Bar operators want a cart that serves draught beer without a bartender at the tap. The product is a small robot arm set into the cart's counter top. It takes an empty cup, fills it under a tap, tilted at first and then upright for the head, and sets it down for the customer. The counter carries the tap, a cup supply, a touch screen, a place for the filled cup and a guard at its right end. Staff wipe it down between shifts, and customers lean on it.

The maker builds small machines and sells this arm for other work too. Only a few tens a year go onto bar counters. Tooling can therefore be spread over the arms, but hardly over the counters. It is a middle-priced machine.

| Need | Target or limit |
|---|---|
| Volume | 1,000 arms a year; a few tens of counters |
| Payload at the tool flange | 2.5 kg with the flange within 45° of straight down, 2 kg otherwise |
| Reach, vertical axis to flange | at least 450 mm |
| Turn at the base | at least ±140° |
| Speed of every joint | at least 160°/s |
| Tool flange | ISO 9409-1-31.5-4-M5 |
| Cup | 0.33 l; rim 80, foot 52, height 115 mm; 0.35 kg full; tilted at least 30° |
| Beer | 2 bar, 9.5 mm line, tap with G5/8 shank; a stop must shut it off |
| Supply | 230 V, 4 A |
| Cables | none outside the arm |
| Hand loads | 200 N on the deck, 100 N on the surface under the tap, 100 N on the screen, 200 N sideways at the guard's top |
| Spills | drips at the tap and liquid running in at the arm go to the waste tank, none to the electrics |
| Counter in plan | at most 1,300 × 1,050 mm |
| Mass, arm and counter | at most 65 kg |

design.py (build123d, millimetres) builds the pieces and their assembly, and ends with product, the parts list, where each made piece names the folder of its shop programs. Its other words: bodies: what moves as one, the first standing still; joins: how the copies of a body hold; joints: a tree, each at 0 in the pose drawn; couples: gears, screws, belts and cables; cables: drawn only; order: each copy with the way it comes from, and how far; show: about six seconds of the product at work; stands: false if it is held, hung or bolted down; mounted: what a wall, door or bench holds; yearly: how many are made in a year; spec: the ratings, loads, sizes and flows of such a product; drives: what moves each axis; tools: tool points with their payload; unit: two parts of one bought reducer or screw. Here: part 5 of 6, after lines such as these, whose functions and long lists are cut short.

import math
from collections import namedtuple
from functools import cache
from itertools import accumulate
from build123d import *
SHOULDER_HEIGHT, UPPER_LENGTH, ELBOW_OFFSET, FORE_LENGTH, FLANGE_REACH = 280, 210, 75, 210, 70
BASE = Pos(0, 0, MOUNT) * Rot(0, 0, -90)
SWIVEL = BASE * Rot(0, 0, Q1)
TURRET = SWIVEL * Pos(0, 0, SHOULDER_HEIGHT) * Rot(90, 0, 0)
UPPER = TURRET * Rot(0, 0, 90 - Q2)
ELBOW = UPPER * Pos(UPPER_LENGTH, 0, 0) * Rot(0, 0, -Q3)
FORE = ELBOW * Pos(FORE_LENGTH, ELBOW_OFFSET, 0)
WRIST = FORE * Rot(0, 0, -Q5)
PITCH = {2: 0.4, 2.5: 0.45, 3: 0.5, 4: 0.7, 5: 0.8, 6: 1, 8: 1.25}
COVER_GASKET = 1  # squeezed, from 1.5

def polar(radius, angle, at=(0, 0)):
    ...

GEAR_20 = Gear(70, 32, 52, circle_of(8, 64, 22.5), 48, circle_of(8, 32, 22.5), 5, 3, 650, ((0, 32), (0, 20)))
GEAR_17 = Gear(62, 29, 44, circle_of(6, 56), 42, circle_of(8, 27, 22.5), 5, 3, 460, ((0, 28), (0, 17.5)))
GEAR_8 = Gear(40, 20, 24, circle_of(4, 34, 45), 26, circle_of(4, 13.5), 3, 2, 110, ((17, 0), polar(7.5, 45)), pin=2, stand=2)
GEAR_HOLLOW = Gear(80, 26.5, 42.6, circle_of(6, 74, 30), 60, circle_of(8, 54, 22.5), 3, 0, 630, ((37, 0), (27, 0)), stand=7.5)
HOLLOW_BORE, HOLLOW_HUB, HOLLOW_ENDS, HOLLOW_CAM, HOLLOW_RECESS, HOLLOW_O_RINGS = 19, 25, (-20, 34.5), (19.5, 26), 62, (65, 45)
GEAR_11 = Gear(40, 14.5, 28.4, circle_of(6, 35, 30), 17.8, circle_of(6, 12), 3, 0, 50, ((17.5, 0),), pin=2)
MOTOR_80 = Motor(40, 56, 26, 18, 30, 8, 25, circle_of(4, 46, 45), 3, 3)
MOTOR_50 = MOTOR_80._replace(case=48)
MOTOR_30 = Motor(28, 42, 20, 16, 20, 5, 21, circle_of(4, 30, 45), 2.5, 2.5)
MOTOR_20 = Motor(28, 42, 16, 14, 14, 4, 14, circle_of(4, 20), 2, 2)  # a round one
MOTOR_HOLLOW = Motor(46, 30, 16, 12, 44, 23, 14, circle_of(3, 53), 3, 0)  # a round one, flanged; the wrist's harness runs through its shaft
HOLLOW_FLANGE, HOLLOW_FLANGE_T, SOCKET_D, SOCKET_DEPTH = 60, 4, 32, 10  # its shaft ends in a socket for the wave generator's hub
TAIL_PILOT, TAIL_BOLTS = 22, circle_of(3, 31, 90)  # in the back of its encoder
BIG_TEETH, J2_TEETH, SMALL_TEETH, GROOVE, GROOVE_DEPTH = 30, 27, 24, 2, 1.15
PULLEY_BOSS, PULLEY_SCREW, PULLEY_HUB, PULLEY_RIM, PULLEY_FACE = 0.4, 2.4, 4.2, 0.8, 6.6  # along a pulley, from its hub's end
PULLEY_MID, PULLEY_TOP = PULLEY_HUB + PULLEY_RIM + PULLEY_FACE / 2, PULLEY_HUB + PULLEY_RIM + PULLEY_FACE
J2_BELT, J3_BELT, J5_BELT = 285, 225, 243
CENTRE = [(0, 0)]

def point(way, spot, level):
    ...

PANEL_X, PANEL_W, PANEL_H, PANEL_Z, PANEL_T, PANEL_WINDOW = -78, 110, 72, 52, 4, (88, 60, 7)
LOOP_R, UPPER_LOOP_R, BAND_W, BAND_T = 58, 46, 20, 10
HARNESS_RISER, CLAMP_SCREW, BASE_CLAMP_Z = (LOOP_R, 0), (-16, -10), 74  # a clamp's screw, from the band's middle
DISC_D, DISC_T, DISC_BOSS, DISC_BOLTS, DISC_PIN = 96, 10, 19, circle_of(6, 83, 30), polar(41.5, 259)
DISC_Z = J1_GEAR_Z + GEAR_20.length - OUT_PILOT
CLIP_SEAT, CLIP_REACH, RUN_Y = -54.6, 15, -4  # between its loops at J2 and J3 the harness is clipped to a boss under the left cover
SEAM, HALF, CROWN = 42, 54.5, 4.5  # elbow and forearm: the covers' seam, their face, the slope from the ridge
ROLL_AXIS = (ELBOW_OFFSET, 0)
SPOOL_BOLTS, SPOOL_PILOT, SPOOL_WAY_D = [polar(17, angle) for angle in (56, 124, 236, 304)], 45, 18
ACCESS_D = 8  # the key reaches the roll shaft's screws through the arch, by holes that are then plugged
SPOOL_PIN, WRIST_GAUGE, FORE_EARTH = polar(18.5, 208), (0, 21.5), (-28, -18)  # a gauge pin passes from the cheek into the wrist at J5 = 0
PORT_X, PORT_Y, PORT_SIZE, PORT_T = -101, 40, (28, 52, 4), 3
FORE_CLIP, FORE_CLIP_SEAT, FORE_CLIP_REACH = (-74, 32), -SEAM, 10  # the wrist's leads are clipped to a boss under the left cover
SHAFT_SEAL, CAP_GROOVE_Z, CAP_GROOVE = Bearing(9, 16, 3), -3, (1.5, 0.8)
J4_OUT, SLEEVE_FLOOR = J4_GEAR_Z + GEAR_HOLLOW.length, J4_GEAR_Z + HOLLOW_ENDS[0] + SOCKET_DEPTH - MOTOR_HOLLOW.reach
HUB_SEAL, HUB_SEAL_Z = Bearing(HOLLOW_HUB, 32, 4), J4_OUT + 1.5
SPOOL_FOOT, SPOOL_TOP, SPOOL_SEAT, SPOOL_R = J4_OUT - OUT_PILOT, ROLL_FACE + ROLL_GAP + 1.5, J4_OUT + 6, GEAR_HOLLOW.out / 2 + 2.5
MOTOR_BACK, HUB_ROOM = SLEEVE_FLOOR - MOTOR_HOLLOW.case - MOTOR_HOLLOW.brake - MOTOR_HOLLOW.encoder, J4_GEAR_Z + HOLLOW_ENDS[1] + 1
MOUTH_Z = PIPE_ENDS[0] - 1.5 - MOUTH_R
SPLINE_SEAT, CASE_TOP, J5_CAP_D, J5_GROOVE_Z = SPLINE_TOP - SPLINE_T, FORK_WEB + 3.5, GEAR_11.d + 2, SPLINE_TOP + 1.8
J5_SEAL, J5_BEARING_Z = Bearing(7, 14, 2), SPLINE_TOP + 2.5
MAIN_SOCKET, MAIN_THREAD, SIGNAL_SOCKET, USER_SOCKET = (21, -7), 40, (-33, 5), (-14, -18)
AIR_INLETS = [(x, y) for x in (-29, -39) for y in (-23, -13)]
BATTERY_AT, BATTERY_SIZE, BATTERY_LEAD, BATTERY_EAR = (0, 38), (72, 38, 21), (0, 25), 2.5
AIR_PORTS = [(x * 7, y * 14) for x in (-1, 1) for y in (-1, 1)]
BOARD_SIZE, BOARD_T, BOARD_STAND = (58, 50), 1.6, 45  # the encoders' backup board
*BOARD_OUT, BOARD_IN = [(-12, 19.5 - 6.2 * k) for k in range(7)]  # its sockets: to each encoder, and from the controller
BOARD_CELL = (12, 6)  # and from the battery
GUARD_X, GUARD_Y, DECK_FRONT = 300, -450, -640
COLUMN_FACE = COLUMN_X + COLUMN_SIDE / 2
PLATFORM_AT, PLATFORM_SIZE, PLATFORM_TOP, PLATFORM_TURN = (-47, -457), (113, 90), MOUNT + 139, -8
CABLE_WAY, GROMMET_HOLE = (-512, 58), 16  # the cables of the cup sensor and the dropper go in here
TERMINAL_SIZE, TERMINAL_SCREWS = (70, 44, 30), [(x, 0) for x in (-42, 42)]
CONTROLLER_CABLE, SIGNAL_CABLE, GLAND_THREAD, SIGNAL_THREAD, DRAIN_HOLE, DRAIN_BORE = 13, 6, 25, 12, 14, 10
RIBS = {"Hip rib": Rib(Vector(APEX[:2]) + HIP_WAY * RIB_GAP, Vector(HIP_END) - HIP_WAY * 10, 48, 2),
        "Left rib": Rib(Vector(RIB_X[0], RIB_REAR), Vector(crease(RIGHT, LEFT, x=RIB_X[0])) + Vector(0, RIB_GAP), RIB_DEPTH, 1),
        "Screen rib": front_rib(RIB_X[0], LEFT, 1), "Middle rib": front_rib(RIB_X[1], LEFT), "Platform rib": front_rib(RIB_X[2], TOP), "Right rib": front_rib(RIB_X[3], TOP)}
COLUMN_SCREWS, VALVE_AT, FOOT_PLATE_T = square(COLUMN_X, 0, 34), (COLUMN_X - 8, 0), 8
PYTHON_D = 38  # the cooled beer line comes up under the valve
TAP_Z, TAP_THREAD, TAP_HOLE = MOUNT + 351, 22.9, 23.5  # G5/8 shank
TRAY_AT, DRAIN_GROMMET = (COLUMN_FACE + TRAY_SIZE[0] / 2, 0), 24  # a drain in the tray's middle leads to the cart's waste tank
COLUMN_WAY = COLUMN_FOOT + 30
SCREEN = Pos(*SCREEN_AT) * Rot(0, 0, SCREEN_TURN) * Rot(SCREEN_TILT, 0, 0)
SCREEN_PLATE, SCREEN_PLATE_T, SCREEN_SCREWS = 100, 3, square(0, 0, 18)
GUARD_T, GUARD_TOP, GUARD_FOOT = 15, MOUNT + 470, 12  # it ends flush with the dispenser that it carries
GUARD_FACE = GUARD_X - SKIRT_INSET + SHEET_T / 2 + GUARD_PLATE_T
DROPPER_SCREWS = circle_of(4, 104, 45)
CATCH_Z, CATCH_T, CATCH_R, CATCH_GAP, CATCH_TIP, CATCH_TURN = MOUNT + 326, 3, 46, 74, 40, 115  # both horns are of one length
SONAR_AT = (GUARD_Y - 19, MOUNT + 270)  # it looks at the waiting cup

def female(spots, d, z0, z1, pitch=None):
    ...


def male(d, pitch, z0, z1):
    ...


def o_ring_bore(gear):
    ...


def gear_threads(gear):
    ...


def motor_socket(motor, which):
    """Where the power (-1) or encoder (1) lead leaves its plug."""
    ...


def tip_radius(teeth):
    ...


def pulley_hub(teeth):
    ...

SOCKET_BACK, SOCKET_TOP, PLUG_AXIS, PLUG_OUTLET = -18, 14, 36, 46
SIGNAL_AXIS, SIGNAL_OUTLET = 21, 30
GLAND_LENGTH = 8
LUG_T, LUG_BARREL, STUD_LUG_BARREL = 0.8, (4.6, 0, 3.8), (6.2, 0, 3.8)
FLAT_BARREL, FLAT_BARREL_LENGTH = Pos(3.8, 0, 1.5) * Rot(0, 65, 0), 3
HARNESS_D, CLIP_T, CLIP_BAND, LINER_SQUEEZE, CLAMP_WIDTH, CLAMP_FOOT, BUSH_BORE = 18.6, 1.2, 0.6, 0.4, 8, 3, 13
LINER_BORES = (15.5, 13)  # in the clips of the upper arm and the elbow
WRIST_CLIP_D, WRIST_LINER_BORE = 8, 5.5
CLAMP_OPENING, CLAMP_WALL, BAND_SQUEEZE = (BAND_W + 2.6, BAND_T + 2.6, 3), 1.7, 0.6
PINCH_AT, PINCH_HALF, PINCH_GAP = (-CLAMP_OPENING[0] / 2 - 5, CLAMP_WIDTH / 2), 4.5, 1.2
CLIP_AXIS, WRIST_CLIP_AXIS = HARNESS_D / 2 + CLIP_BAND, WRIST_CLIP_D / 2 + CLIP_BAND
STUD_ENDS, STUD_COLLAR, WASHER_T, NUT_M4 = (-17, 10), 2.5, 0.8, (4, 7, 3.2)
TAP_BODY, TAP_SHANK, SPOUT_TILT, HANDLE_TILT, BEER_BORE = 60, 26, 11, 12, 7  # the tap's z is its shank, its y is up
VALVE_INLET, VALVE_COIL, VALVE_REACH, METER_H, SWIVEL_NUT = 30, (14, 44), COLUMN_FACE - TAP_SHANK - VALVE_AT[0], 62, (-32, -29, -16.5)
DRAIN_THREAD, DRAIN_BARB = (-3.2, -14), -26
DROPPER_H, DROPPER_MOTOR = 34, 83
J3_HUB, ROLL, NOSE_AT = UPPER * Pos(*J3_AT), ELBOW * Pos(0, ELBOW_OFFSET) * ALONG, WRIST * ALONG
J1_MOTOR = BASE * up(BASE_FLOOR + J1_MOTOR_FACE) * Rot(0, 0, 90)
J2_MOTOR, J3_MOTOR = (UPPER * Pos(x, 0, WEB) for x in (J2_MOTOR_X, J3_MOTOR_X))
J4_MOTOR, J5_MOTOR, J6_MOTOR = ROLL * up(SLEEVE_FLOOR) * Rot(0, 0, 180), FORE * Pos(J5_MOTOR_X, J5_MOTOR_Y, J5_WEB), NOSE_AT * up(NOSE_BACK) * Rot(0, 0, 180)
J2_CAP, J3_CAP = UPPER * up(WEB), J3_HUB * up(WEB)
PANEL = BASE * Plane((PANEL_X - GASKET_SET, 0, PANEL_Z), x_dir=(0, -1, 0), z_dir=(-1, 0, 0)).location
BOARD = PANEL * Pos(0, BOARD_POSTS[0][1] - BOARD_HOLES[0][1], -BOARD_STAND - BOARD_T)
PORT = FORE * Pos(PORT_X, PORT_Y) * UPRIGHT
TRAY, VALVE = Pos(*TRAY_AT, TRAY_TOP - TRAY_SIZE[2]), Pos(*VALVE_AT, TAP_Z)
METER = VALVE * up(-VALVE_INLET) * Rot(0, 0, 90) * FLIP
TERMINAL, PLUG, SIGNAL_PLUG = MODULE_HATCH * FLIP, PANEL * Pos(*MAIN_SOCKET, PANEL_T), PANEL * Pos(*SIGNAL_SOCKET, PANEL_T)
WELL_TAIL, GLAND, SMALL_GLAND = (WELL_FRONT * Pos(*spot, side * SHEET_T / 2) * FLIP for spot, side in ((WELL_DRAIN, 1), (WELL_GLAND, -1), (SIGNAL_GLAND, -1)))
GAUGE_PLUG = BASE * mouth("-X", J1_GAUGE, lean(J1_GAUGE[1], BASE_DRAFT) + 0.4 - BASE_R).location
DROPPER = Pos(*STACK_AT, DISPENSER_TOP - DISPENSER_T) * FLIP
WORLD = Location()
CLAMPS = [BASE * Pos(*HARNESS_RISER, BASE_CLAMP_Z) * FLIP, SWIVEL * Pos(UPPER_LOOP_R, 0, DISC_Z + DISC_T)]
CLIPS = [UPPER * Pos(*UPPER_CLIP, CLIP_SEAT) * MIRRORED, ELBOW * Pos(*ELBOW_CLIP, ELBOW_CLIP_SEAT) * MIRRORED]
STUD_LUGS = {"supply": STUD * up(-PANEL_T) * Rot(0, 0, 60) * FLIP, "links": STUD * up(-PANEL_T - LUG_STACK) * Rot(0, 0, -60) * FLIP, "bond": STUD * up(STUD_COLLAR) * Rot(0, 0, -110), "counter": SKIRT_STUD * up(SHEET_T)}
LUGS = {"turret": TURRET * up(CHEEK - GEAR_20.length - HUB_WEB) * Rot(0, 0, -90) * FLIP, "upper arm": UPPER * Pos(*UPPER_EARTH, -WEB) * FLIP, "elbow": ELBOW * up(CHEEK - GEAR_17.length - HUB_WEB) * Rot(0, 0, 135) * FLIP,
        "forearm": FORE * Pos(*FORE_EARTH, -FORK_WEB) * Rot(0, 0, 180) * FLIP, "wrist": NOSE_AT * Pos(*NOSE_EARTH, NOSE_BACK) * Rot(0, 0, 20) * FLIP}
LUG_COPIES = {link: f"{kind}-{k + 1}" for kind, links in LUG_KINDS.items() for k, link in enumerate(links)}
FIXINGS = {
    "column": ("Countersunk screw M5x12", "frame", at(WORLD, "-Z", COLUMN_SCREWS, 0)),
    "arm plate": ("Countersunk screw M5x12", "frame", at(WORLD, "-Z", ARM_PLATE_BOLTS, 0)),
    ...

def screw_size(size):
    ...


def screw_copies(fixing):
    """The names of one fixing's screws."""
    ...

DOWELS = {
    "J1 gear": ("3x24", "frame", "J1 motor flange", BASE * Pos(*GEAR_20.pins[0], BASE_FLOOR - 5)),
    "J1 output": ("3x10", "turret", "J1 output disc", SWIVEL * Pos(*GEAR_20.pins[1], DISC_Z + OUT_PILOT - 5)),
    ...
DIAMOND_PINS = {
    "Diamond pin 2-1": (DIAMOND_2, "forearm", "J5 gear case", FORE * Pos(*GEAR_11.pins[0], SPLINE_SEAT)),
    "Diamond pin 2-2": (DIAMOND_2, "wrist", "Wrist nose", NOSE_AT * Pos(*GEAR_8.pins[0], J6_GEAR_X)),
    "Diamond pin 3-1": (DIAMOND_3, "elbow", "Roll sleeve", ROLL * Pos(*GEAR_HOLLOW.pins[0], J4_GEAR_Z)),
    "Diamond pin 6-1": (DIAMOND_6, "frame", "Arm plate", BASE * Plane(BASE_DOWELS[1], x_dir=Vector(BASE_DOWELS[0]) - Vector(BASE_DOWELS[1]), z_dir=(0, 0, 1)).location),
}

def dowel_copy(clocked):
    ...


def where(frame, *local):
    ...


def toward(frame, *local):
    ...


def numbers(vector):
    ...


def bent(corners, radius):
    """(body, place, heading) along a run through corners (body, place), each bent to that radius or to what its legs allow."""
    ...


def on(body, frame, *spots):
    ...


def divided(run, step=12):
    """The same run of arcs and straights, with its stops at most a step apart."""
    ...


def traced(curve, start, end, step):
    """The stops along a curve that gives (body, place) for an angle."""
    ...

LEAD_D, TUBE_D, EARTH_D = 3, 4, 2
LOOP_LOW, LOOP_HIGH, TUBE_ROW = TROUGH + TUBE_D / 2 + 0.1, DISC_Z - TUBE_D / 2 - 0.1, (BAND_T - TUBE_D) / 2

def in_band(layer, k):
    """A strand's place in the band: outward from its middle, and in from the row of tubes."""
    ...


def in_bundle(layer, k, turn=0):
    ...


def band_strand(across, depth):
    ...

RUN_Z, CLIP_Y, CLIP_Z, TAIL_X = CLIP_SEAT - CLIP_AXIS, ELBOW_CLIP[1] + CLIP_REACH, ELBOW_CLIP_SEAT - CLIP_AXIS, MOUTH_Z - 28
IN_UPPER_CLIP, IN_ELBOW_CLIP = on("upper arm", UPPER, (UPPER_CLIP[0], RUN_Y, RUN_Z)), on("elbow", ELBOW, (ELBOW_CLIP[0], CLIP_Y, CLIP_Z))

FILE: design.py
J2_LOOP = [*on("turret", SWIVEL, (UPPER_LOOP_R, 0, DISC_Z + DISC_T + CLAMP_WIDTH)),
           *on("turret", TURRET, (UPPER_LOOP_R, -86, 0), (-31, -72, 1), (-39, 32, -23), (36, 36, -9), (33, -70, -10), (-24, -73, -28), (-14, -4, -12)),
           *on("upper arm", UPPER, (13, 4, -48), (-6, -23, -64), (-55, -25, -65), (-38, 40, -63), (-2, 29, -64), (35, RUN_Y, RUN_Z)), *IN_UPPER_CLIP]
J3_LOOP = [*IN_UPPER_CLIP, *on("upper arm", UPPER, (UPPER_LENGTH + 5, RUN_Y, RUN_Z)),
           *on("elbow", ELBOW, (-8, -8, -19), (37, 26, 2), (-27, 59, -15), (-20, -22, -22), (18, -19, -20), (31, 24, -20), (10, 46, -21), (-4, CLIP_Y, CLIP_Z)), *IN_ELBOW_CLIP]
# J4's lies free from the elbow's clip to the forearm's bush: across the elbow's tail, a turn beside the motor under the right cover, and through the pipe.
CROSSING_X, TURN_X, TURN_Z = -81, 22, 43.5
J4_LOOP = [*IN_ELBOW_CLIP, *on("elbow", ELBOW, (CROSSING_X, CLIP_Y, CLIP_Z), (CROSSING_X, 58, TURN_Z), (TURN_X, 51, TURN_Z), (TURN_X, 101, TURN_Z), (TAIL_X, 95, TURN_Z),
                               (TAIL_X, *ROLL_AXIS), (MOUTH_Z, *ROLL_AXIS))]
SLACK_BEND, TAIL_BEND = 40, 32
J2_STOPS, J3_STOPS = (divided(bent(loop, SLACK_BEND))[:-1] for loop in (J2_LOOP, J3_LOOP))
HARNESS = J2_STOPS + J3_STOPS + divided(bent(J4_LOOP, TAIL_BEND)) + [("forearm", where(ROLL, 0, 0, SPOOL_TOP + 2), toward(ROLL, 0, 0, 1))]
UPPER_HOLD, ELBOW_HOLD, PIPE_MOUTH = len(J2_STOPS), len(J2_STOPS + J3_STOPS), len(HARNESS) - 2  # the stops in the two clips, and at the pipe's bush
ALONG_HARNESS = [0, *accumulate((b[1] - a[1]).length for a, b in zip(HARNESS, HARNESS[1:]))]
# Past the disc's clamp the band gathers into a round bundle. Over the loops of J2 and J4 that is laid up like a rope, so that no strand stays on the inside.
GATHER, LAYS = 60, ((0, UPPER_HOLD, -720), (ELBOW_HOLD + 1, PIPE_MOUTH, 210))  # from stop, to stop, degrees


def lay_at(stop):
    """How far the bundle is turned at one of its stops, and by how many degrees a millimetre."""
    rates = [(first, last, turn / (ALONG_HARNESS[last] - ALONG_HARNESS[first])) for first, last, turn in LAYS if first <= stop]
    return sum(rate * (ALONG_HARNESS[min(stop, last)] - ALONG_HARNESS[first]) for first, last, rate in rates), sum(rate for _, last, rate in rates if stop < last)


def strand(layer, k=0, first=None, last=None):
    """The stops of one cable of the harness: from the base's clamp or one of the bundle's stops, to another or to its end."""
    across, depth = in_band(layer, k)
    out, side = [], toward(SWIVEL, 1, 0, 0)
    for j, ((body, place, heading), run) in enumerate(zip(HARNESS, ALONG_HARNESS)):
        side = (side - heading * side.dot(heading)).normalized()
        t, (turn, lay) = min(1, run / GATHER), lay_at(j)
        flat, laid = (side * u + heading.cross(side) * v for u, v in ((across, TUBE_ROW - depth), in_bundle(layer, k, turn)))
        share, rate = t * t * (3 - 2 * t), 6 * t * (1 - t) / GATHER
        out.append((body, place + flat + (laid - flat) * share, (heading + (laid - flat) * rate + heading.cross(laid) * share * math.radians(lay)).normalized()))
    return (band_strand(across, depth) if first is None else []) + out[first : None if last is None else last + 1]


# At J5 the wrist's three wires are laced one over the other, and coiled like a clock spring under the left cover. One after the other they leave the coil for the trunnion's bore
COIL_R, COIL_PITCH, COIL_Z, WRIST_CLIP_LEAD = 32.5, 3.2, -SEAM - 5, FORE_CLIP[0] - 18
COIL_START, COIL_END, COIL_STAGGER = 42, -1090, 55  # degrees in the wrist's axes
COIL_TAIL, COIL_RUN_OUT = [(7, -30, -50), (-18, -4, -49), (0, 9, -32)], 6


def to_wrist_clip(which):
    """The corners of the power lead (-1), the earth wire (0) or the encoder lead (1) before the forearm's clip, and in it."""
    y, z = FORE_CLIP[1] - FORE_CLIP_REACH - EARTH_D * (which == 0), FORE_CLIP_SEAT - WRIST_CLIP_AXIS + which * LEAD_D / 2
    return on("forearm", FORE, (WRIST_CLIP_LEAD, y, z), (FORE_CLIP[0], y, z))


def wrist_coil(which, after):
    """That wire's stops from the clip on, with the corners that lead to its terminal."""
    clip, level, end = to_wrist_clip(which)[-1], COIL_Z + which * (LEAD_D + EARTH_D) / 2, COIL_END - which * COIL_STAGGER

    def curve(angle):
        return "forearm", where(WRIST, *polar(COIL_R - COIL_PITCH * (COIL_START - angle) / 360, angle), level)

    coil = traced(curve, COIL_START, end, 20)
    reach = bent([clip, ("forearm", clip[1] + toward(FORE, 10, 0, 0)), ("forearm", coil[0][1] - coil[0][2] * 10), coil[0][:2]], SLACK_BEND)
    tail = bent([("wrist", coil[-1][1]), ("wrist", coil[-1][1] + coil[-1][2] * COIL_RUN_OUT), *on("wrist", WRIST * Rot(0, 0, end), *COIL_TAIL), *after], SLACK_BEND)
    return reach[1:-1] + coil[:-1] + divided(tail)


def spliced(before, run, after, d, reach=12, lead_in=30):
    """A strand with the corners that lead to it and away from it."""
    start, end = run[0], run[-1]
    lead = bent([*before, (start[0], start[1] - start[2] * lead_in), start[:2]], 3.3 * d)[:-1]
    return lead + run + bent([end[:2], (end[0], end[1] + end[2] * reach), *after], 3.3 * d)[1:]


def stop_near(frame, *local):
    """Which stop of the harness lies nearest to that place."""
    return min(range(len(HARNESS)), key=lambda k: (HARNESS[k][1] - where(frame, *local)).length)


def plugged(body, motor_place, motor, which, reach=14):
    """The last two corners of a lead: in front of a motor's plug, and on it."""
    x, y, z = motor_socket(motor, which)
    return on(body, motor_place, (x, y, z - reach) if motor in (MOTOR_80, MOTOR_50) else (x, y + reach, z), (x, y, z))


def from_socket(k, reach=12):
    """The first corners of the k-th lead at the motor socket."""
    spot, back = polar(11, 45 * k + 90, MAIN_SOCKET), PANEL_T + SOCKET_BACK
    return on("frame", PANEL, (*spot, back), (*spot, back - reach))


def from_board(spot):
    return on("frame", BOARD, (*spot, BOARD_T), (*spot, BOARD_T + 20))


def from_lug(name, reach):
    return on("frame", STUD_LUGS[name], STUD_LUG_BARREL, (*STUD_LUG_BARREL[:2], STUD_LUG_BARREL[2] + reach))


def round_motor(side):
    """From the connector plate to the riser: power on one side of the J1 motor, signals and air on the other."""
    return on("frame", BASE, (-48, 42 * side, 30), (10, 52 * side, 30))


def over_j5_motor(z):
    return on("forearm", FORE, (-103, 13, z))


def cable(d, colour, run):
    return {"d": d, "finish": colour, "through": [[body, numbers(place), numbers(heading)] for body, place, heading in run]}


def motor_lead(joint, which):
    """The power and brake lead (-1) from the socket, or the encoder lead (1) from the backup board, to one motor."""
    source = from_socket(joint) if which < 0 else from_board(BOARD_OUT[joint - 1])
    if joint == 1:
        return bent([*source, *on("frame", BASE, (-50, 15 * which, 2.5)), *plugged("frame", J1_MOTOR, MOTOR_80, which, 10.5)], 3.3 * LEAD_D)
    last, after = {
        2: (UPPER_HOLD, plugged("upper arm", J2_MOTOR, MOTOR_80, which, 15.5)),
        3: (UPPER_HOLD + 1, plugged("upper arm", J3_MOTOR, MOTOR_50, which, 23.5)),
        4: (stop_near(ELBOW, 22, 32, -20), on("elbow", ELBOW, (16 + 2 * which, 56, -45)) + plugged("elbow", J4_MOTOR, MOTOR_HOLLOW, which, 17)),
        5: (None, over_j5_motor(-13) + plugged("forearm", J5_MOTOR, MOTOR_30, which, 22)),
        6: (None, over_j5_motor(-14) + to_wrist_clip(which)),
    }[joint]
    lead = spliced(source + round_motor(which), strand(*divmod(5 + 2 * (6 - joint) + (which > 0), 5), last=last), after, LEAD_D, {5: 15, 6: 15}.get(joint, 12))
    return lead + wrist_coil(which, plugged("wrist", J6_MOTOR, MOTOR_20, which, 4)) if joint == 6 else lead


def user_line(k):
    """The signal cable (0) or an air tube, from the connector plate to the port plate."""
    inlet, port, deep = ([(USER_SOCKET, (0, 0), 12)] + [(a, b, 10) for a, b in zip(AIR_INLETS, AIR_PORTS)])[k]
    before = on("frame", PANEL, (*inlet, PANEL_T - deep), (*inlet, PANEL_T - deep - 15)) + round_motor(1)
    return spliced(before, strand(0, k), on("forearm", PORT, (*port, PORT_T - deep)), TUBE_D, 15)


def earth_wires():
    """From the connector plate's stud to the turret's lug, and on from lug to lug. Each crosses its joint with the harness, from hold to hold."""
    lug = lambda link, reach: on(link, LUGS[link], LUG_BARREL, (*LUG_BARREL[:2], LUG_BARREL[2] + reach))
    flat_lug = lambda link: on(link, LUGS[link] * FLAT_BARREL, (0, 0, FLAT_BARREL_LENGTH), (0, 0, FLAT_BARREL_LENGTH + 4))
    wire = lambda before, run, after: spliced(before, run, after, EARTH_D, 11, 11)
    stud = from_lug("links", 10) + round_motor(1) + on("frame", BASE, (*HARNESS_RISER, 32))
    # The ways from the flat lugs keep to the walls, clear of the loops
    turret = flat_lug("turret") + on("turret", TURRET, (0, -46, -1.5), (5, -62, 17), (38, -88, 17))
    elbow = flat_lug("elbow") + on("elbow", ELBOW, (-26, 26, 1), (-30, 49, 0))
    forearm = flat_lug("forearm") + on("forearm", FORE, (-50, FORE_EARTH[1], -41))
    # In the elbow's clip the outgoing wire takes the place that J4's power lead has left
    over_j4 = strand(1, 4, ELBOW_HOLD, ELBOW_HOLD + 1) + strand(3, first=ELBOW_HOLD + 6)
    return [wire(stud, strand(3, last=0), turret[::-1]),
            wire(turret, strand(3, first=3, last=UPPER_HOLD), lug("upper arm", 14)[::-1]),
            wire(lug("upper arm", 14), strand(3, first=UPPER_HOLD, last=ELBOW_HOLD), on("elbow", ELBOW, (-55, 49, 0)) + elbow[::-1]),
            wire(elbow, over_j4, on("forearm", FORE, (-104, 0, 0)) + over_j5_motor(-14) + on("forearm", FORE, (-95, 16, -47)) + forearm[::-1]),
            bent(forearm + on("forearm", FORE, (-68, 5, -49), (WRIST_CLIP_LEAD, 5, -49)) + to_wrist_clip(0), 3.5 * EARTH_D) + wrist_coil(0, lug("wrist", 32)[::-1])]


def module_cable(socket, *corners, d=4, colour="black rubber"):
    """To one of the I/O module's eight sockets; the curve behind it lets the hatch be drawn out."""
    spot = (16 * (socket % 4) - 24, 10 if socket < 4 else -10)
    return cable(d, colour, bent(on("frame", WORLD, *corners) + on("frame", TERMINAL, (*spot, 90), (*spot, TERMINAL_SIZE[2])), 4 * d))


def column_cable(socket, side, y, z):
    """From the valve's coil or the meter, down beside the python, out through the column's grommet and round the drain hose."""
    x = VALVE_AT[0]
    return module_cable(socket, (x, y, z), (x, 41 - 2.5 * side, z), (x, 41 - 2.5 * side, z - 40), (COLUMN_FACE - 21, 2.5 * side, 110), (COLUMN_FACE - 21, 2.5 * side, COLUMN_WAY), (COLUMN_FACE + 25, 2.5 * side, COLUMN_WAY),
                        (TRAY_AT[0], 30 + 2.5 * side, COLUMN_WAY), (-290, 2.5 * side, COLUMN_WAY))


def guard_cable(socket, side, *corners):
    """Down the back of the guard, and in through the skirt."""
    y, z = CABLE_WAY[0] + 2.5 * side, CABLE_WAY[1]
    return module_cable(socket, *corners, (SONAR_X + 18, y, z + 55 - 20 * side), (SONAR_X + 18, y, z), (GUARD_X - 60, y, z), (-196 + 3 * side, -205, 25), (-196 + 3 * side, -30, 25))


def water_loop():
    """Out of the python, up round the valve's back and down again."""
    x, y = VALVE_AT
    half = [(x - 8, 7, PYTHON_TOP), (x - 8, 7, PYTHON_TOP + 8), (x - 16.2, 20, PYTHON_TOP + 45), (x - 16.2, 20, TAP_Z + 6)]
    return bent(on("frame", WORLD, *half, *[(u, -v, w) for u, v, w in half[::-1]]), 19)


def from_controller(d, colour, plug_end, gland):
    """Up through a window of the floor frame, through its gland in the well wall, and past the base to its plug."""
    inside, outside = where(gland, 0, 0, 60), where(gland, 0, 0, -85)
    return cable(d, colour, bent(on("frame", WORLD, tuple(plug_end), (gland.position.X, plug_end.Y, plug_end.Z), tuple(inside), tuple(outside), (outside.X, outside.Y, 0)), 3.1 * d))


SONAR_X, PYTHON_TOP = GUARD_FACE + GUARD_T, TAP_Z - VALVE_INLET - METER_H - 25

CABLES = [
    *[cable(LEAD_D, colour, motor_lead(joint, which)) for joint in range(1, 7) for which, colour in ((-1, "orange rubber"), (1, "violet rubber"))],
    cable(2.5, "green rubber", bent([*from_socket(0, 10), *from_lug("supply", 15)[::-1]], 8)),
    cable(3, "green rubber", bent([*from_lug("bond", 14), *on("frame", WORLD, (30, 103, 58), (80, 90, 58)), *from_lug("counter", 14)[::-1]], 10)),
    *[cable(EARTH_D, "green rubber", run) for run in earth_wires()],
    cable(4, "violet rubber", bent([*on("frame", SIGNAL_PLUG, (0, 0, -12), (0, 0, -27)), *from_board(BOARD_IN)[::-1]], 13)),
    cable(3, "red rubber", bent([*on("frame", PANEL, (*BATTERY_LEAD, PANEL_T), (*BATTERY_LEAD, -10)), *from_board(BOARD_CELL)[::-1]], 10)),
    *[cable(TUBE_D, "blue rubber" if k else "grey rubber", user_line(k)) for k in range(5)],
    from_controller(CONTROLLER_CABLE, "orange rubber", where(PLUG, PLUG_OUTLET, 0, PLUG_AXIS), GLAND),
    # From the cart's cooler comes the python: the beer line between a flow and a return of iced water, in foam. Waste beer goes down to the cart's tank.
    cable(PYTHON_D, "black rubber", bent(on("frame", WORLD, (*VALVE_AT, 0), (*VALVE_AT, PYTHON_TOP)), 0)),
    cable(9.5, "white rubber", bent(on("frame", WORLD, (*VALVE_AT, PYTHON_TOP)) + on("frame", METER, (0, 0, METER_H)), 0)),
    cable(6, "blue rubber", water_loop()),
    cable(16, "black rubber", bent(on("frame", TRAY, (0, 0, DRAIN_BARB)) + on("frame", WORLD, (*TRAY_AT, 0)), 0)),
    column_cable(3, -1, 12, TAP_Z + sum(VALVE_COIL) / 2),
    column_cable(7, 1, 24, TAP_Z - VALVE_INLET - 26),
    module_cable(0, (*PLATFORM_AT, PLATFORM_TOP - 40), (*PLATFORM_AT, 25), (-184, -200, 25), (-184, -30, 25)),
    guard_cable(1, -1, (SONAR_X + 26, *SONAR_AT), (SONAR_X + 44, *SONAR_AT), (SONAR_X + 44, SONAR_AT[0], SONAR_AT[1] - 50), (SONAR_X + 18, SONAR_AT[0], SONAR_AT[1] - 90)),
    guard_cable(4, 1, *[tuple(where(DROPPER, x, -DROPPER_MOTOR, z)) for x, z in ((22, 17), (60, 17), (60, 88))], *[(SONAR_X + 12, GUARD_Y + 14, z) for z in (CATCH_Z + 30, 170)]),
    module_cable(2, (-250, -15, 0), (-250, -15, 60), d=6, colour="grey rubber"),
    module_cable(6, (-235, -15, 0), (-235, -15, 80), d=6, colour="yellow rubber"),
    cable(6, "yellow rubber", bent(on("frame", SCREEN, (0, 0, 0), (0, 0, -85)) + on("frame", WORLD, (*tuple(where(SCREEN, 0, 0, -85))[:2], 0)), 24)),
    from_controller(SIGNAL_CABLE, "violet rubber", where(SIGNAL_PLUG, -SIGNAL_OUTLET, 0, SIGNAL_AXIS), SMALL_GLAND),
    # The well's waste hose, to the same tank as the tray's
    cable(16, "black rubber", bent(on("frame", WELL_TAIL, (0, 0, DRAIN_BARB), (0, 0, -75)) + on("frame", WORLD, (*tuple(where(WELL_TAIL, 0, 0, -130))[:2], 0)), 60)),
]

# ---------------------------------------------------------------- the product
def copies(*names):
    return [name if name.rpartition("-")[2].isdigit() else name + "-1" for name in names]


def some(name, *which):
    return [f"{name}-{k}" for k in which]


def motor_name(watts, hollow=False):
    return f"{'Hollow motor' if hollow else 'Motor'} {watts} W"


def motor_fixed(watts, k=1, hollow=False):
    return [f"{motor_name(watts, hollow)} {part}-{k}" for part in ("stator", "brake", "encoder")]


def motor_whole(watts, k=1, hollow=False):
    return [*motor_fixed(watts, k, hollow), f"{motor_name(watts, hollow)} rotor-{k}"]


def gear_fixed(joint):
    return [f"{joint} gear housing-1", f"{joint} gear seal-1"]


def gear_whole(joint):
    return [*gear_fixed(joint), f"{joint} gear output-1"]


def rings(number, k=1):
    return [f"Bearing {number} {part} ring-{k}" for part in ("outer", "inner")]


def made(names, material, finish):
    return {name: {"folder": name.lower().replace(" ", "_"), "material": material, "finish": finish} for name in names}


def radial_thread(bore, d, z):
    """For a set screw M3 in a hub."""
    return [{"male": False, "d": 3, "pitch": PITCH[3], "from": [0, d / 2, z], "to": [0, bore / 2, z]}]


def motor_pieces(watts, motor, grams):
    hollow = motor == MOTOR_HOLLOW
    name = f"{'hollow shaft ' * hollow}AC servo motor {watts} W 200 V, 3000 rpm (5000 at most), with shaft seal, 24 V spring brake and absolute encoder"
    face_threads, tip_thread, tail_threads = female(motor.bolts, motor.screw, 0, -8), [], []
    if hollow:
        back = MOTOR_BACK - SLEEVE_FLOOR
        face_threads, tip_thread, tail_threads = [], radial_thread(HOLLOW_HUB, SOCKET_D, motor.reach - SOCKET_DEPTH / 2), female(TAIL_BOLTS, 2.5, back, back + 6)
    else:
        tip_thread = female(CENTRE, motor.tip_screw, motor.reach, motor.reach - 7)
    parts = {"stator": (0.56, "black paint", face_threads), "rotor": (0.11, "steel", tip_thread), "brake": (0.27, "dark grey paint", []), "encoder": (0.06, "#a02020 plastic", tail_threads)}
    return {f"{motor_name(watts, hollow)} {part}": {"bought": name, "grams": round(grams * share), "finish": finish, "threads": threads} for part, (share, finish, threads) in parts.items()}


def pulley_piece(teeth, bore, rims, hubbed=True):
    thread = radial_thread(bore, 2 * pulley_hub(teeth), PULLEY_SCREW) if hubbed else radial_thread(bore, 2 * (tip_radius(teeth) - GROOVE_DEPTH), PULLEY_MID)
    return {"bought": f"timing pulley S3M, {teeth} teeth, for a 6 mm belt, bore {bore}, with {'hub and ' * hubbed}{rims}", "material": "aluminium 6061-T6", "finish": "aluminium", "threads": thread}


# watts and copy: the motor. steady, peak: the gear's limits for mean and for repeated peak torque, N m. speed: degrees a second. belt: the gear's teeth to the motor's.
Drive = namedtuple("Drive", "watts copy ratio steady peak speed belt", defaults=(1,))
DRIVES = {"J1": Drive(80, 1, 120, 34, 60, 250), "J2": Drive(80, 2, 160, 34, 64, 168, BIG_TEETH / J2_TEETH), "J3": Drive(50, 1, 120, 27, 37, 250),
          "J4": Drive(30, 1, 101, 39, 54, 297), "J5": Drive(30, 1, 100, 8.9, 11, 300), "J6": Drive(20, 1, 100, 3.3, 4.8, 300)}
MOTOR_RPM, EFFICIENCY, OVERLOAD = 3000, 0.75, 3


def joint_torque(drive, times, limit):
    """What the motor gives through belt and gear at so many times its rated torque, or the gear's limit if that is less."""
    return min(limit, math.floor(10 * times * drive.watts / (MOTOR_RPM * math.tau / 60) * drive.ratio * drive.belt * EFFICIENCY) / 10)


def gear_pieces(joint, gear, size):
    drive = DRIVES[joint]
    rating = f"{drive.steady} N m mean and {drive.peak} N m peak"
    name, (housing, output) = f"strain wave reducer size {size}, {drive.ratio}:1, {rating}, with crossed roller bearing and lip seal", gear_threads(gear)
    if gear == GEAR_HOLLOW:
        name = f"hat type strain wave reducer size {size} with hollow shaft {HOLLOW_HUB} x {HOLLOW_BORE}, {drive.ratio}:1 at its circular spline, {rating}, with crossed roller bearing and lip seal"
        housing, output = [], female(gear.out_bolts, gear.out_screw, gear.length, gear.length - 8)
    parts = {"gear housing": (0.55, "blackened steel", housing), "gear output": (0.32, "steel", output), "wave generator": (0.12, "steel", []), "gear seal": (0.01, "black rubber", [])}
    if gear == GEAR_11:
        name = f"strain wave reducer size {size}, cup type component set, {drive.ratio}:1, {rating}"
        parts = {"gear housing": (0.46, "blackened steel", []), "gear output": (0.18, "steel", []), "wave generator": (0.36, "steel", [])}
    return {f"{joint} {part}": {"bought": name, "grams": round(gear.grams * share), "finish": finish, "threads": threads} for part, (share, finish, threads) in parts.items()}


def bearing_pieces(number, name, grams=None):
    return {f"Bearing {number} {part} ring": {"bought": name, **({"grams": round(grams * share), "finish": "steel"} if grams else {})} for part, share in (("outer", 0.65), ("inner", 0.35))}


TAP_NAME = "beer tap with flow compensator, shank G5/8"
PLUG_NAME = "keyed angle plug with coupling nut M40, 37 poles, 250 V 5 A, IP67, on the controller's power cable"
SOCKET_NAME = "keyed round panel socket M40 with lock nut, 37 poles at 4.8 mm pitch with a leading earth, 250 V 5 A, IP67"
VALVE_NAME = "angle solenoid valve 24 V 8 W, normally closed, food grade, inlet G1/4, outlet with swivel nut G5/8 and seal"
FOR_STAINLESS = {"material": "stainless steel 420", "finish": "stainless steel"}  # the hardened grade of clinch fastener, made for stainless sheet
PIECES = {
    **made(["Base", "Turret", "Upper arm", "Elbow housing", "Forearm", "Wrist body"], "aluminium A356", "#eeeee8 paint"),
    **made([f"{link} cover {side}" for link in ("Upper", "Elbow", "Forearm") for side in ("right", "left")], "ABS", "#f2f2ee plastic"),
    **made(["J1 motor flange", "J1 output disc", "J2 input cap", "J3 input cap", "Trunnion", "Wrist trunnion", "Roll sleeve", "Cable pipe", "J5 input cap", "Column cap"], "aluminium 6061-T6", "aluminium"),
    **made(["Roll shaft", "J5 gear case"], "aluminium 7075-T6", "aluminium"),
    **made(["Pipe bush"], "acetal (POM)", "white plastic"),
    **made(["Wrist nose"], "aluminium 6061-T6", "#15181e paint"),
    **made(["Input shaft", "J5 input shaft", "J5 clamp ring", "Stop pin"], "alloy steel 42CrMo4", "blackened steel"),
    **made(["Tool flange"], "stainless steel 303", "blackened steel"),
    **made(["Motor plate", "J5 motor plate"], "aluminium 5052-H32", "aluminium"),
    **made(["Connector plate", "Column backing"], "mild steel S235", "zinc steel"),
    **made(["Port plate", "Floor frame", "Skirt left", "Skirt right", "Skirt rear", "Deck left", "Deck right", "Cap carrier", "Deck cap front", "Deck cap rear", "Drip tray", "Drip grid", "Guard plate", "Dispenser housing", "Cup hook",
            *RIBS, "Well wall", "Well floor", "Arm plate", "Service hatch", "Module hatch", "Tray bracket", "Guard clamp", "Screen stand", "Screen plate"], "stainless steel 304", "stainless steel"),
    **made(["Column", "Column foot"], "mild steel S235", "#1c222a paint"),
    **made(["Oval plate"], "aluminium 5052-H32", "#4a4638 paint"),
    **made(["Cup fork", "Platform"], "PA12", "#15181e plastic"),
    **made(["Guard"], "acrylic", "clear"),
    **made(["Stop buffer", "Plate gasket"], "rubber", "black rubber"),
    **made(["Backup board"], "FR4", "green plastic"),
    **motor_pieces(80, MOTOR_80, 700), **motor_pieces(50, MOTOR_50, 600), **motor_pieces(30, MOTOR_30, 310), **motor_pieces(20, MOTOR_20, 210), **motor_pieces(30, MOTOR_HOLLOW, 410),
    "Pulley 27": pulley_piece(J2_TEETH, MOTOR_80.shaft, "two flanges"),
    "Pulley 30": pulley_piece(BIG_TEETH, MOTOR_80.shaft, "two flanges"), "Input pulley 30": pulley_piece(BIG_TEETH, MOTOR_80.shaft, "one flange"),
    "Pulley 24": pulley_piece(SMALL_TEETH, MOTOR_30.shaft, "two flanges"), "Input pulley 24": pulley_piece(SMALL_TEETH, MOTOR_30.shaft, "one flange", False),
    **gear_pieces("J1", GEAR_20, 20), **gear_pieces("J2", GEAR_20, 20), **gear_pieces("J3", GEAR_17, 17),
    **gear_pieces("J4", GEAR_HOLLOW, 17), **gear_pieces("J5", GEAR_11, 11), **gear_pieces("J6", GEAR_8, 8),
    # The 695, 688 and 6800 are pressed on both rings, and are ordered with the wider clearance C3
    **{name: ring_of | ({"clearance": "C3"} if number in (695, 688, 6800) else {}) for number in (683, 695, 688, 6800, 6805) for name, ring_of in bearing_pieces(number, f"BEARING {number}").items()},
    **bearing_pieces(6808, "ball bearing 6808-2RS 40x52x7", 33),
    **{f"O-ring {bore}x1": {"bought": f"ORING {bore}x1", "material": "rubber NBR"} for bore in (*map(o_ring_bore, (GEAR_20, GEAR_17, GEAR_8)), *HOLLOW_O_RINGS, GEAR_20.recess - 2, GEAR_17.recess - 2, J5_CAP_D - 2)},
    **{name: {"bought": f"rotary shaft lip seal {seal.bore}x{seal.d}x{seal.width}, low friction", "material": "rubber NBR", "finish": "black rubber", "grams": grams}
       for name, seal, grams in (("Shaft seal", SHAFT_SEAL, 1), ("J4 hub seal", HUB_SEAL, 2), ("J5 shaft seal", J5_SEAL, 0.5))},
    "Wrist shim": {"bought": "shim ring 25 x 27.5, 0.1 to 0.5 thick, chosen to leave no end play", "material": "stainless steel 304", "finish": "stainless steel"},
    **{f"{joint} belt": {"bought": f"toothed belt S3M-{length}, 6 wide", "material": "rubber", "finish": "black rubber", "grams": 4} for joint, length in (("J2", J2_BELT), ("J3", J3_BELT), ("J5", J5_BELT))},
    **{size: {"bought": f"{screw_size(size)[0]} {size.split()[-1]}"} for size, _, _ in FIXINGS.values()},
    "Nut M4": {"bought": "ISO4032 M4"},
    "Nut M5": {"bought": "ISO4032 M5"},
    "Clinch nut M4": {"bought": "CLINCH M4", **FOR_STAINLESS},
    **{f"Dowel {size}": {"bought": f"ISO2338 {size}"} for size, *_ in DOWELS.values()},
    **{f"Diamond pin {size.d:.0f}": {"bought": f"diamond dowel pin, hardened and ground, shank {size.d:g} +0.006/0 x {size.shank}, head {size.head} x {size.reach}", "material": "stainless steel 420", "finish": "stainless steel"}
       for size, *_ in DIAMOND_PINS.values()},
    "Motor socket": {"bought": SOCKET_NAME, "finish": "nickel", "grams": 110, "threads": male(MAIN_THREAD, 1.5, 0, -11) + male(MAIN_THREAD, 1.5, 3, SOCKET_TOP)},
    "Socket nut": {"bought": SOCKET_NAME, "finish": "nickel", "grams": 14, "threads": female(CENTRE, MAIN_THREAD, 0, 5, 1.5)},
    "Motor plug": {"bought": PLUG_NAME, "finish": "nickel", "grams": 170},
    "Plug nut": {"bought": PLUG_NAME, "finish": "nickel", "grams": 45, "threads": female(CENTRE, MAIN_THREAD, 4, 17, 1.5)},
    "Signal socket": {"bought": "screened round panel socket M12, B-coded, 5 poles, 30 V 4 A, IP67", "finish": "nickel", "grams": 14, "threads": male(12, 1, 0, -5) + male(12, 1, 2, 9)},
    "Signal plug": {"bought": "screened angle plug M12, B-coded, 5 poles, IP67, on the controller's signal cable", "finish": "black plastic", "grams": 20, "threads": female(CENTRE, 12, 3, 9, 1)},
    **{name: piece for gland, nut, thread, cable_d, height in (("Cable gland", "Gland nut", GLAND_THREAD, CONTROLLER_CABLE, 4), ("Signal gland", "Signal gland nut", SIGNAL_THREAD, SIGNAL_CABLE, 3)) for name, piece in (
        (gland, {"bought": f"cable gland M{thread} x 1.5, IP68, for {cable_d} mm cable", "material": "PA6", "finish": "grey plastic", "threads": male(thread, 1.5, 0, -GLAND_LENGTH)}),
        (nut, {"bought": f"gland lock nut M{thread} x 1.5", "material": "PA6", "finish": "grey plastic", "threads": female(CENTRE, thread, 0, height, 1.5)}))},
    "Battery box": {"bought": "sealed battery box 72 x 38 x 21 with an encoder backup pack 3.6 V 5.2 Ah (two AA cells, not rechargeable, with a fuse)", "finish": "black plastic", "grams": 70},
    "Stud lug": {"bought": "crimped ring terminal M4", "material": "copper", "finish": "nickel"},
    "Lock washer": {"bought": "toothed lock washer M4", "material": "stainless steel 304", "finish": "stainless steel"},
    "Counter stud": {"bought": "STUD M4x12", **FOR_STAINLESS},
    **{f"{link} gasket": {"bought": f"gasket for the edge of the {link.lower()} covers, die cut from self-adhesive closed-cell EPDM sponge 1.5 thick, squeezed to {COVER_GASKET}", "material": "rubber EPDM", "finish": "black rubber"}
       for link in ("Upper", "Elbow", "Forearm")},
    "V-ring": {"bought": "V-ring seal, form A, size 150", "material": "rubber NBR", "finish": "black rubber"},
    "Gauge plug": {"bought": "blanking plug for a 6 mm hole", "material": "silicone", "finish": "black rubber"},
    "Arch plug": {"bought": f"blanking plug for an {ACCESS_D} mm hole", "material": "silicone", "finish": "white plastic"},
    "Earth lug": {"bought": "crimped ring terminal M3 with a toothed face", "material": "copper", "finish": "nickel"},
    "Flat earth lug": {"bought": "crimped ring terminal M3 with a toothed face, straight", "material": "copper", "finish": "nickel"},
    "User socket": {"bought": "keyed round panel socket M12, A-coded, 12 poles, 30 V 1.5 A", "finish": "nickel", "grams": 14, "threads": male(12, 1, 0, -5)},
    "Earth stud": {"bought": "double-ended earth stud M4 with hexagon collar", "material": "brass C360", "finish": "nickel", "threads": male(4, 0.7, 0, STUD_ENDS[0]) + male(4, 0.7, STUD_COLLAR, STUD_ENDS[1])},
    "Harness clamp": {"bought": f"slit flat cable clamp {CLAMP_OPENING[0]:.0f} x {CLAMP_OPENING[1]:.0f}, upright, with a thread for its pinch screw", "material": "aluminium 6061-T6", "finish": "aluminium",
                      "threads": [{"male": False, "d": 3, "pitch": PITCH[3], "from": point("+Y", PINCH_AT, -PINCH_GAP / 2), "to": point("+Y", PINCH_AT, -PINCH_HALF)}]},
    "Liner flat": {"bought": f"split rubber bush for flat cable {BAND_W} x {BAND_T}, {CLAMP_WIDTH} long", "material": "rubber EPDM", "finish": "black rubber"},
    "Wrist clip": {"bought": f"cable clamp {WRIST_CLIP_D} mm, P-clip", "material": "stainless steel 304", "finish": "stainless steel"},
    "Wrist liner": {"bought": f"split rubber cable bush {WRIST_CLIP_D + LINER_SQUEEZE:g} x {WRIST_LINER_BORE} x {CLAMP_WIDTH}", "material": "rubber EPDM", "finish": "black rubber"},
    "Harness clip": {"bought": "cable clamp 19 mm, P-clip", "material": "stainless steel 304", "finish": "stainless steel"},
    **{f"Liner {size}": {"bought": f"split rubber cable bush {HARNESS_D + LINER_SQUEEZE:g} x {bore} x {CLAMP_WIDTH}", "material": "rubber EPDM", "finish": "black rubber"} for size, bore in zip(("large", "small"), LINER_BORES)},
    "Cable bush": {"bought": f"split rubber cable bush {SPOOL_WAY_D} x {BUSH_BORE} x 12, stepped", "material": "rubber", "finish": "black rubber"},
    "Column grommet": {"bought": "rubber grommet 16 x 11, for a 2 mm wall", "material": "rubber", "finish": "black rubber"},
    "Skirt grommet": {"bought": "rubber grommet 16 x 11, for a 1.5 mm wall", "material": "rubber", "finish": "black rubber"},
    "Deck grommet": {"bought": "rubber grommet 24 x 18, for a 1.5 mm wall", "material": "rubber", "finish": "black rubber"},
    "Tray drain": {"bought": "weld-in drain M16 x 1.5 with a tail for 1/2 inch hose", "material": "stainless steel 304", "finish": "stainless steel", "threads": male(16, 1.5, *DRAIN_THREAD)},
    "Well drain": {"bought": "weld-in tail for 1/2 inch hose", "material": "stainless steel 304", "finish": "stainless steel"},
    "Drain nut": {"bought": "lock nut M16 x 1.5", "material": "stainless steel 304", "finish": "stainless steel", "threads": female(CENTRE, 16, 0, 5, 1.5)},
    "Socket cap": {"bought": "push-on sealing cap for an M12 socket", "material": "TPE", "finish": "#b0201c plastic", "grams": 2},
    "Air fitting": {"bought": "bulkhead air fitting M5 for 4 mm tube, plugged", "finish": "black plastic", "grams": 3, "threads": male(5, 0.8, 0, -4)},
    "Board spacer": {"bought": "hexagon spacer M3 x 45, male and female", "material": "brass C360", "finish": "nickel", "grams": 9, "threads": male(3, 0.5, 0, -PANEL_T) + female(CENTRE, 3, BOARD_STAND, BOARD_STAND - 8)},
    "Tap body": {"bought": TAP_NAME, "material": "stainless steel 304", "finish": "chrome", "grams": 520, "threads": male(TAP_THREAD, 1.814, 0, -TAP_SHANK)},
    "Tap handle": {"bought": TAP_NAME, "material": "ABS", "finish": "black plastic", "grams": 30},
    "Tap nut": {"bought": "lock nut G5/8", "material": "brass CW617N", "finish": "brass", "grams": 25, "threads": female(CENTRE, TAP_THREAD, 0, 8, 1.814)},
    "Beer valve": {"bought": VALVE_NAME, "material": "stainless steel 316", "finish": "stainless steel", "grams": 240, "threads": female(CENTRE, 13.16, -VALVE_INLET, 11 - VALVE_INLET, 1.337)},
    "Valve nut": {"bought": VALVE_NAME, "material": "stainless steel 316", "finish": "stainless steel", "grams": 30, "threads": female(CENTRE, TAP_THREAD, SWIVEL_NUT[2], SWIVEL_NUT[1], 1.814)},
    "Flow meter": {"bought": "turbine flow sensor G1/4, 24 V, food grade, with a push-fit inlet for 9.5 mm tube", "material": "acetal (POM)", "finish": "white plastic", "grams": 50, "threads": male(13.16, 1.337, 0, -9)},
    "Platform sensor": {"bought": "capacitive sensor, 30 across, 24 V", "finish": "#c08a62 plastic", "grams": 60},
    "Cup sensor": {"bought": "ultrasonic sensor M18, 24 V, short range, 20 to 150 mm", "finish": "nickel", "grams": 35, "threads": male(18, 1, 0, -22)},
    "Sensor nut": {"bought": "sensor lock nut M18 x 1", "material": "brass C360", "finish": "nickel", "grams": 7, "threads": female(CENTRE, 18, 0, 4, 1)},
    "Cup dropper": {"bought": "vending cup dropper for 80 mm rims, with gear motor 24 V 8 W and cycle switch", "finish": "grey plastic", "grams": 320, "threads": female(DROPPER_SCREWS, 4, 0, 10)},
    "Terminal box": {"bought": "Ethernet I/O module, 4 inputs, 4 outputs, with a power inlet socket and fuses for two supplies of 24 V 2 A, IP67", "finish": "grey plastic", "grams": 120, "threads": female(TERMINAL_SCREWS, 4, 0, 8)},
    "Touch screen": {"bought": "touch screen 134 x 140, 6 W, powered over Ethernet", "finish": "black plastic", "grams": 320, "threads": female(SCREEN_SCREWS, 4, 0, 6.5)},
    "Cup": {"bought": "disposable cup 0.33 l", "material": "PP", "finish": "clear", "grams": 7, "prop": True},
    "Beer": {"bought": "beer", "finish": "#c8780a plastic", "grams": 215, "prop": True},
    "Foam": {"bought": "head of foam", "finish": "#f4eedc plastic", "grams": 15, "prop": True},
    "Cup stack": {"bought": "stack of disposable cups 0.33 l", "material": "PP", "finish": "#e6e2dc plastic", "grams": 90, "prop": True},
}

BODIES = {
    "frame": copies("Floor frame"),
    "turret": copies("Turret", "Stop pin", "J1 output disc", "J1 gear output", "J2 gear output", "Bearing 6808 outer ring-1", "Harness clamp-2", "Liner flat-2"),
    "upper arm": [*copies("Upper arm", "Upper cover right", "Upper cover left", "J2 input cap", "J3 input cap", "J2 belt", "J3 belt", "O-ring 55x1-2", "O-ring 47x1", "O-ring 50x1", "O-ring 42x1"), *some("Shaft seal", 1, 2), *some("Trunnion", 1, 2), *some("Motor plate", 1, 2), "Harness clip-1", "Liner large-1", *some("Upper gasket", 1, 2),
                  *some("Bearing 6808 inner ring", 1, 2), *some("Bearing 6800 outer ring", 1, 2), *some("Bearing 688 outer ring", 1, 2), *gear_fixed("J2"), *gear_fixed("J3"), *motor_fixed(80, 2), *motor_fixed(50)],
    "elbow": [*copies("Elbow housing", "Elbow cover right", "Elbow cover left", "Oval plate", "Roll sleeve", "J3 gear output", "Bearing 6808 outer ring-2", "Pipe bush", "O-ring 65x1", "Harness clip-2", "Liner small"), *some("Elbow gasket", 1, 2), *gear_fixed("J4"), *motor_fixed(30, hollow=True)],
    "forearm": [*copies("Forearm", "Forearm cover right", "Forearm cover left", "Roll shaft", "J4 gear output", "J4 hub seal", "O-ring 45x1", "Port plate", "User socket-2", "Socket cap-2", "J5 motor plate", "J5 belt", "J5 gear housing",
                        "J5 gear case", "J5 input cap", "J5 shaft seal", "O-ring 40x1", "Bearing 695 outer ring", "Bearing 6808 inner ring-3", "Wrist trunnion", "Wrist shim", "Bearing 6805 inner ring", "Cable bush", "Cable pipe", "Wrist clip", "Wrist liner"), *some("Air fitting", 5, 6, 7, 8), *some("Arch plug", 1, 2, 3, 4), *some("Forearm gasket", 1, 2), *motor_fixed(30)],
    "wrist": [*copies("Wrist body", "Wrist nose", "J5 gear output", "J5 clamp ring", "Bearing 683 outer ring", "Bearing 6808 outer ring-3", "Bearing 6805 outer ring", "O-ring 27x1"), *gear_fixed("J6"), *motor_fixed(20)],
    "hand": copies("Tool flange", "J6 gear output", "Cup fork", "Cup", "Beer", "Foam"),
    "J1 rotor": copies("Motor 80 W rotor-1", "J1 wave generator"),
    "J2 input": copies("Input shaft-1", "J2 wave generator", "Input pulley 30-1", "Bearing 6800 inner ring-1", "Bearing 688 inner ring-1"),
    "J2 rotor": copies("Motor 80 W rotor-2", "Pulley 27"),
    "J3 input": copies("Input shaft-2", "J3 wave generator", "Input pulley 30-2", "Bearing 6800 inner ring-2", "Bearing 688 inner ring-2"),
    "J3 rotor": copies("Motor 50 W rotor", "Pulley 30"),
    "J4 rotor": copies("Hollow motor 30 W rotor", "J4 wave generator"),
    "J5 input": copies("J5 input shaft", "J5 wave generator", "Input pulley 24", "Bearing 695 inner ring", "Bearing 683 inner ring"),
    "J5 rotor": copies("Motor 30 W rotor", "Pulley 24"),
    "J6 rotor": copies("Motor 20 W rotor", "J6 wave generator"),
}
for fixing, (_, carrier, _) in FIXINGS.items():
    BODIES[carrier] += screw_copies(fixing)
for clocked, (_, carrier, *_) in DOWELS.items():
    BODIES[carrier].append(dowel_copy(clocked))
for name, (_, carrier, *_) in DIAMOND_PINS.items():
    BODIES[carrier].append(name)
for carrier, name in LUG_COPIES.items():
    BODIES[carrier].append(name)


def hinge(name, parent, child, frame, way=1, span=None, stands_at=0):
    joint = {"name": name, "type": "hinge", "on": parent, "moves": child, "at": numbers(frame.position), "axis": [round(v, 6) for v in toward(frame, 0, 0, way)]}
    return joint | ({"range": [span[0] - stands_at, span[1] - stands_at]} if span else {})


def joined(how, *pairs):
    return [[*copies(a, b), how] for a, b in pairs]


def put(names, frame=WORLD, way=(0, 0, 1), travel=80, **more):
    names = [names] if isinstance(names, str) else names
    return {"put": [name if name[0] == "@" else copies(name)[0] for name in names], "from": [round(v, 6) for v in toward(frame, *way)], "travel": travel, **more}


def first(*names):
    return {"put": copies(*names)}


def screw_in(*fixings, travel=70):
    steps = []
    for fixing in fixings:
        ways = {}
        for name, place in zip(screw_copies(fixing), FIXINGS[fixing][2]):
            ways.setdefault(tuple(numbers(toward(place, 0, 0, 1))), []).append((name, place))
        steps += [put([name for name, _ in group], group[0][1], travel=travel) for group in ways.values()]
    return steps


def group(name, *steps):
    return {"group": name, "steps": list(steps)}


DOWN = LEFT_SIDE = (0, 0, -1)


def pin(*clocked, way=(0, 0, 1), travel=40):
    return [put(dowel_copy(name), DOWELS[name][3], way, travel) for name in clocked]


def earth(link, travel=70):
    return [put(LUG_COPIES[link], LUGS[link], travel=travel), *screw_in(f"{link} earth", travel=travel)]


def clamp_group(name, k):
    """The split liner is laid round the harness, and the clamp is drawn shut over it."""
    return group(f"{name} clamp", first(f"Harness clamp-{k}"), put(f"Liner flat-{k}", CLAMPS[k - 1], travel=20), *screw_in(f"{name} pinch", travel=20))

def clip_on(k, liner, frame):
    return [group(f"clip {k}", first(f"Harness clip-{k}"), put(liner, CLIPS[k - 1], (1, 0, 0), 20)), put(f"@clip {k}", frame, LEFT_SIDE)]


def stud_lugs(*names):
    return [put(f"{piece}-{list(STUD_LUGS).index(name) + 1}", STUD_LUGS[name], travel=20) for name in names for piece in ("Stud lug", "Lock washer", "Nut M4")]


def input_group(joint, cap, k, o_ring):
    """The lower bearing is pressed onto the shaft by its inner ring, and into the cap by its outer one; the upper one goes on by both rings at once, with the shaft's end on the anvil."""
    return group(f"{joint} input", first(f"{joint} input cap"), *pin(f"{joint} gear"), put(o_ring, cap, DOWN, 20), put(f"Shaft seal-{k}", cap, DOWN, 30),
                 group(f"{joint} shaft", first(f"Input shaft-{k}"), put(rings(6800, k), cap, travel=50)), put(f"@{joint} shaft", cap, DOWN, 50), put(rings(688, k), cap, travel=30),
                 put(f"{joint} wave generator", cap, DOWN, 30), *screw_in(f"{joint} cam"), put(f"Input pulley 30-{k}", cap, travel=30), *screw_in(f"{joint} input pulley"))


def belt_on(joint):
    # With the motor slid toward the gear, the endless belt is hung on the motor's pulley and pushed onto the gear's
    return {"put": [f"{joint} belt-1"], "in_place": "threaded"}


def belt_motor(joint, motor, plate_name, pulley, place):
    return [group(f"{joint} motor", first(*motor), put(plate_name, place, travel=40), *screw_in(f"{joint} motor"), put(pulley, place, travel=30), *screw_in(f"{joint} motor pulley")),
            put(f"@{joint} motor", place, travel=140), belt_on(joint), *screw_in(f"{joint} motor plate")]


def fork_joint(joint, hub, cap, k, o_ring):
    return [input_group(joint, cap, k, o_ring), put(f"@{joint} input", cap, travel=60), *screw_in(f"{joint} gear"), put(f"Trunnion-{k}", hub, LEFT_SIDE, 60), *screw_in(f"{joint} trunnion")]


def hub_parts(joint, link, frame, seal, k):
    return [*pin(f"{joint} output"), put(gear_whole(joint), frame, travel=60), put(seal, frame, travel=30), *screw_in(f"{joint} output", travel=90), *earth(link), put(rings(6808, k), frame, LEFT_SIDE, 70)]


def covers(link, frame):
    """Each goes on with its gasket stuck to its edge."""
    steps = []
    for k, side, way in ((1, "right", (0, 0, 1)), (2, "left", LEFT_SIDE)):
        steps += [group(f"{link} {side}", first(f"{link} cover {side}"), put(f"{link} gasket-{k}", frame, (0, 0, -way[2]), 20)), put(f"@{link} {side}", frame, way, 50)]
    return steps + screw_in(f"{link.lower()} covers")


ARM_ORDER = [
    first("Base"), put(some("Stop buffer", 1, 2)), put("V-ring", travel=20), clamp_group("base", 1), put("@base clamp", way=DOWN, travel=100), *screw_in("base clamp", travel=100),
    group("J1 drive", first(*motor_whole(80)), put("J1 motor flange"), *screw_in("J1 motor"), *pin("J1 gear"), put("J1 wave generator"), *screw_in("J1 cam")), put("@J1 drive", travel=170),
    group("J1 disc", first("J1 output disc"), *pin("J1 output", "turret"), clamp_group("turret", 2), put("@turret clamp"), *screw_in("turret clamp")),
    group("J1 gear", first(*gear_whole("J1")), put("O-ring 55x1-1", way=DOWN), put("@J1 disc"), *screw_in("J1 output")),
    group("turret", first("Turret"), put("@J1 gear", way=DOWN), put("Stop pin", way=DOWN), *screw_in("turret", "stop bolt", "plug"), *hub_parts("J2", "turret", TURRET, "O-ring 55x1-2", 1)),
    put("@turret"), *screw_in("J1 gear", travel=140), put("Gauge plug", GAUGE_PLUG, travel=20),
    put("Upper arm", UPPER, (1, 0, 0), 140), *fork_joint("J2", UPPER, J2_CAP, 1, "O-ring 50x1"),
    group("J4 drive", first("Roll sleeve"), put("Diamond pin 3", ROLL, travel=40),
          group("J4 motor", first(*motor_whole(30, hollow=True)), put("J4 wave generator", ROLL), *screw_in("J4 cam"), put("Pipe bush", ROLL, DOWN), *screw_in("pipe bush")),
          put("@J4 motor", ROLL, DOWN), *screw_in("J4 motor", travel=90), put("O-ring 65x1", ROLL), put(gear_whole("J4"), ROLL)),
    group("roll shaft", first("Roll shaft"), *pin("J4 output", way=DOWN), *pin("forearm"), put("J4 hub seal", ROLL, DOWN, 30), put("Cable pipe", ROLL, DOWN, 40)),
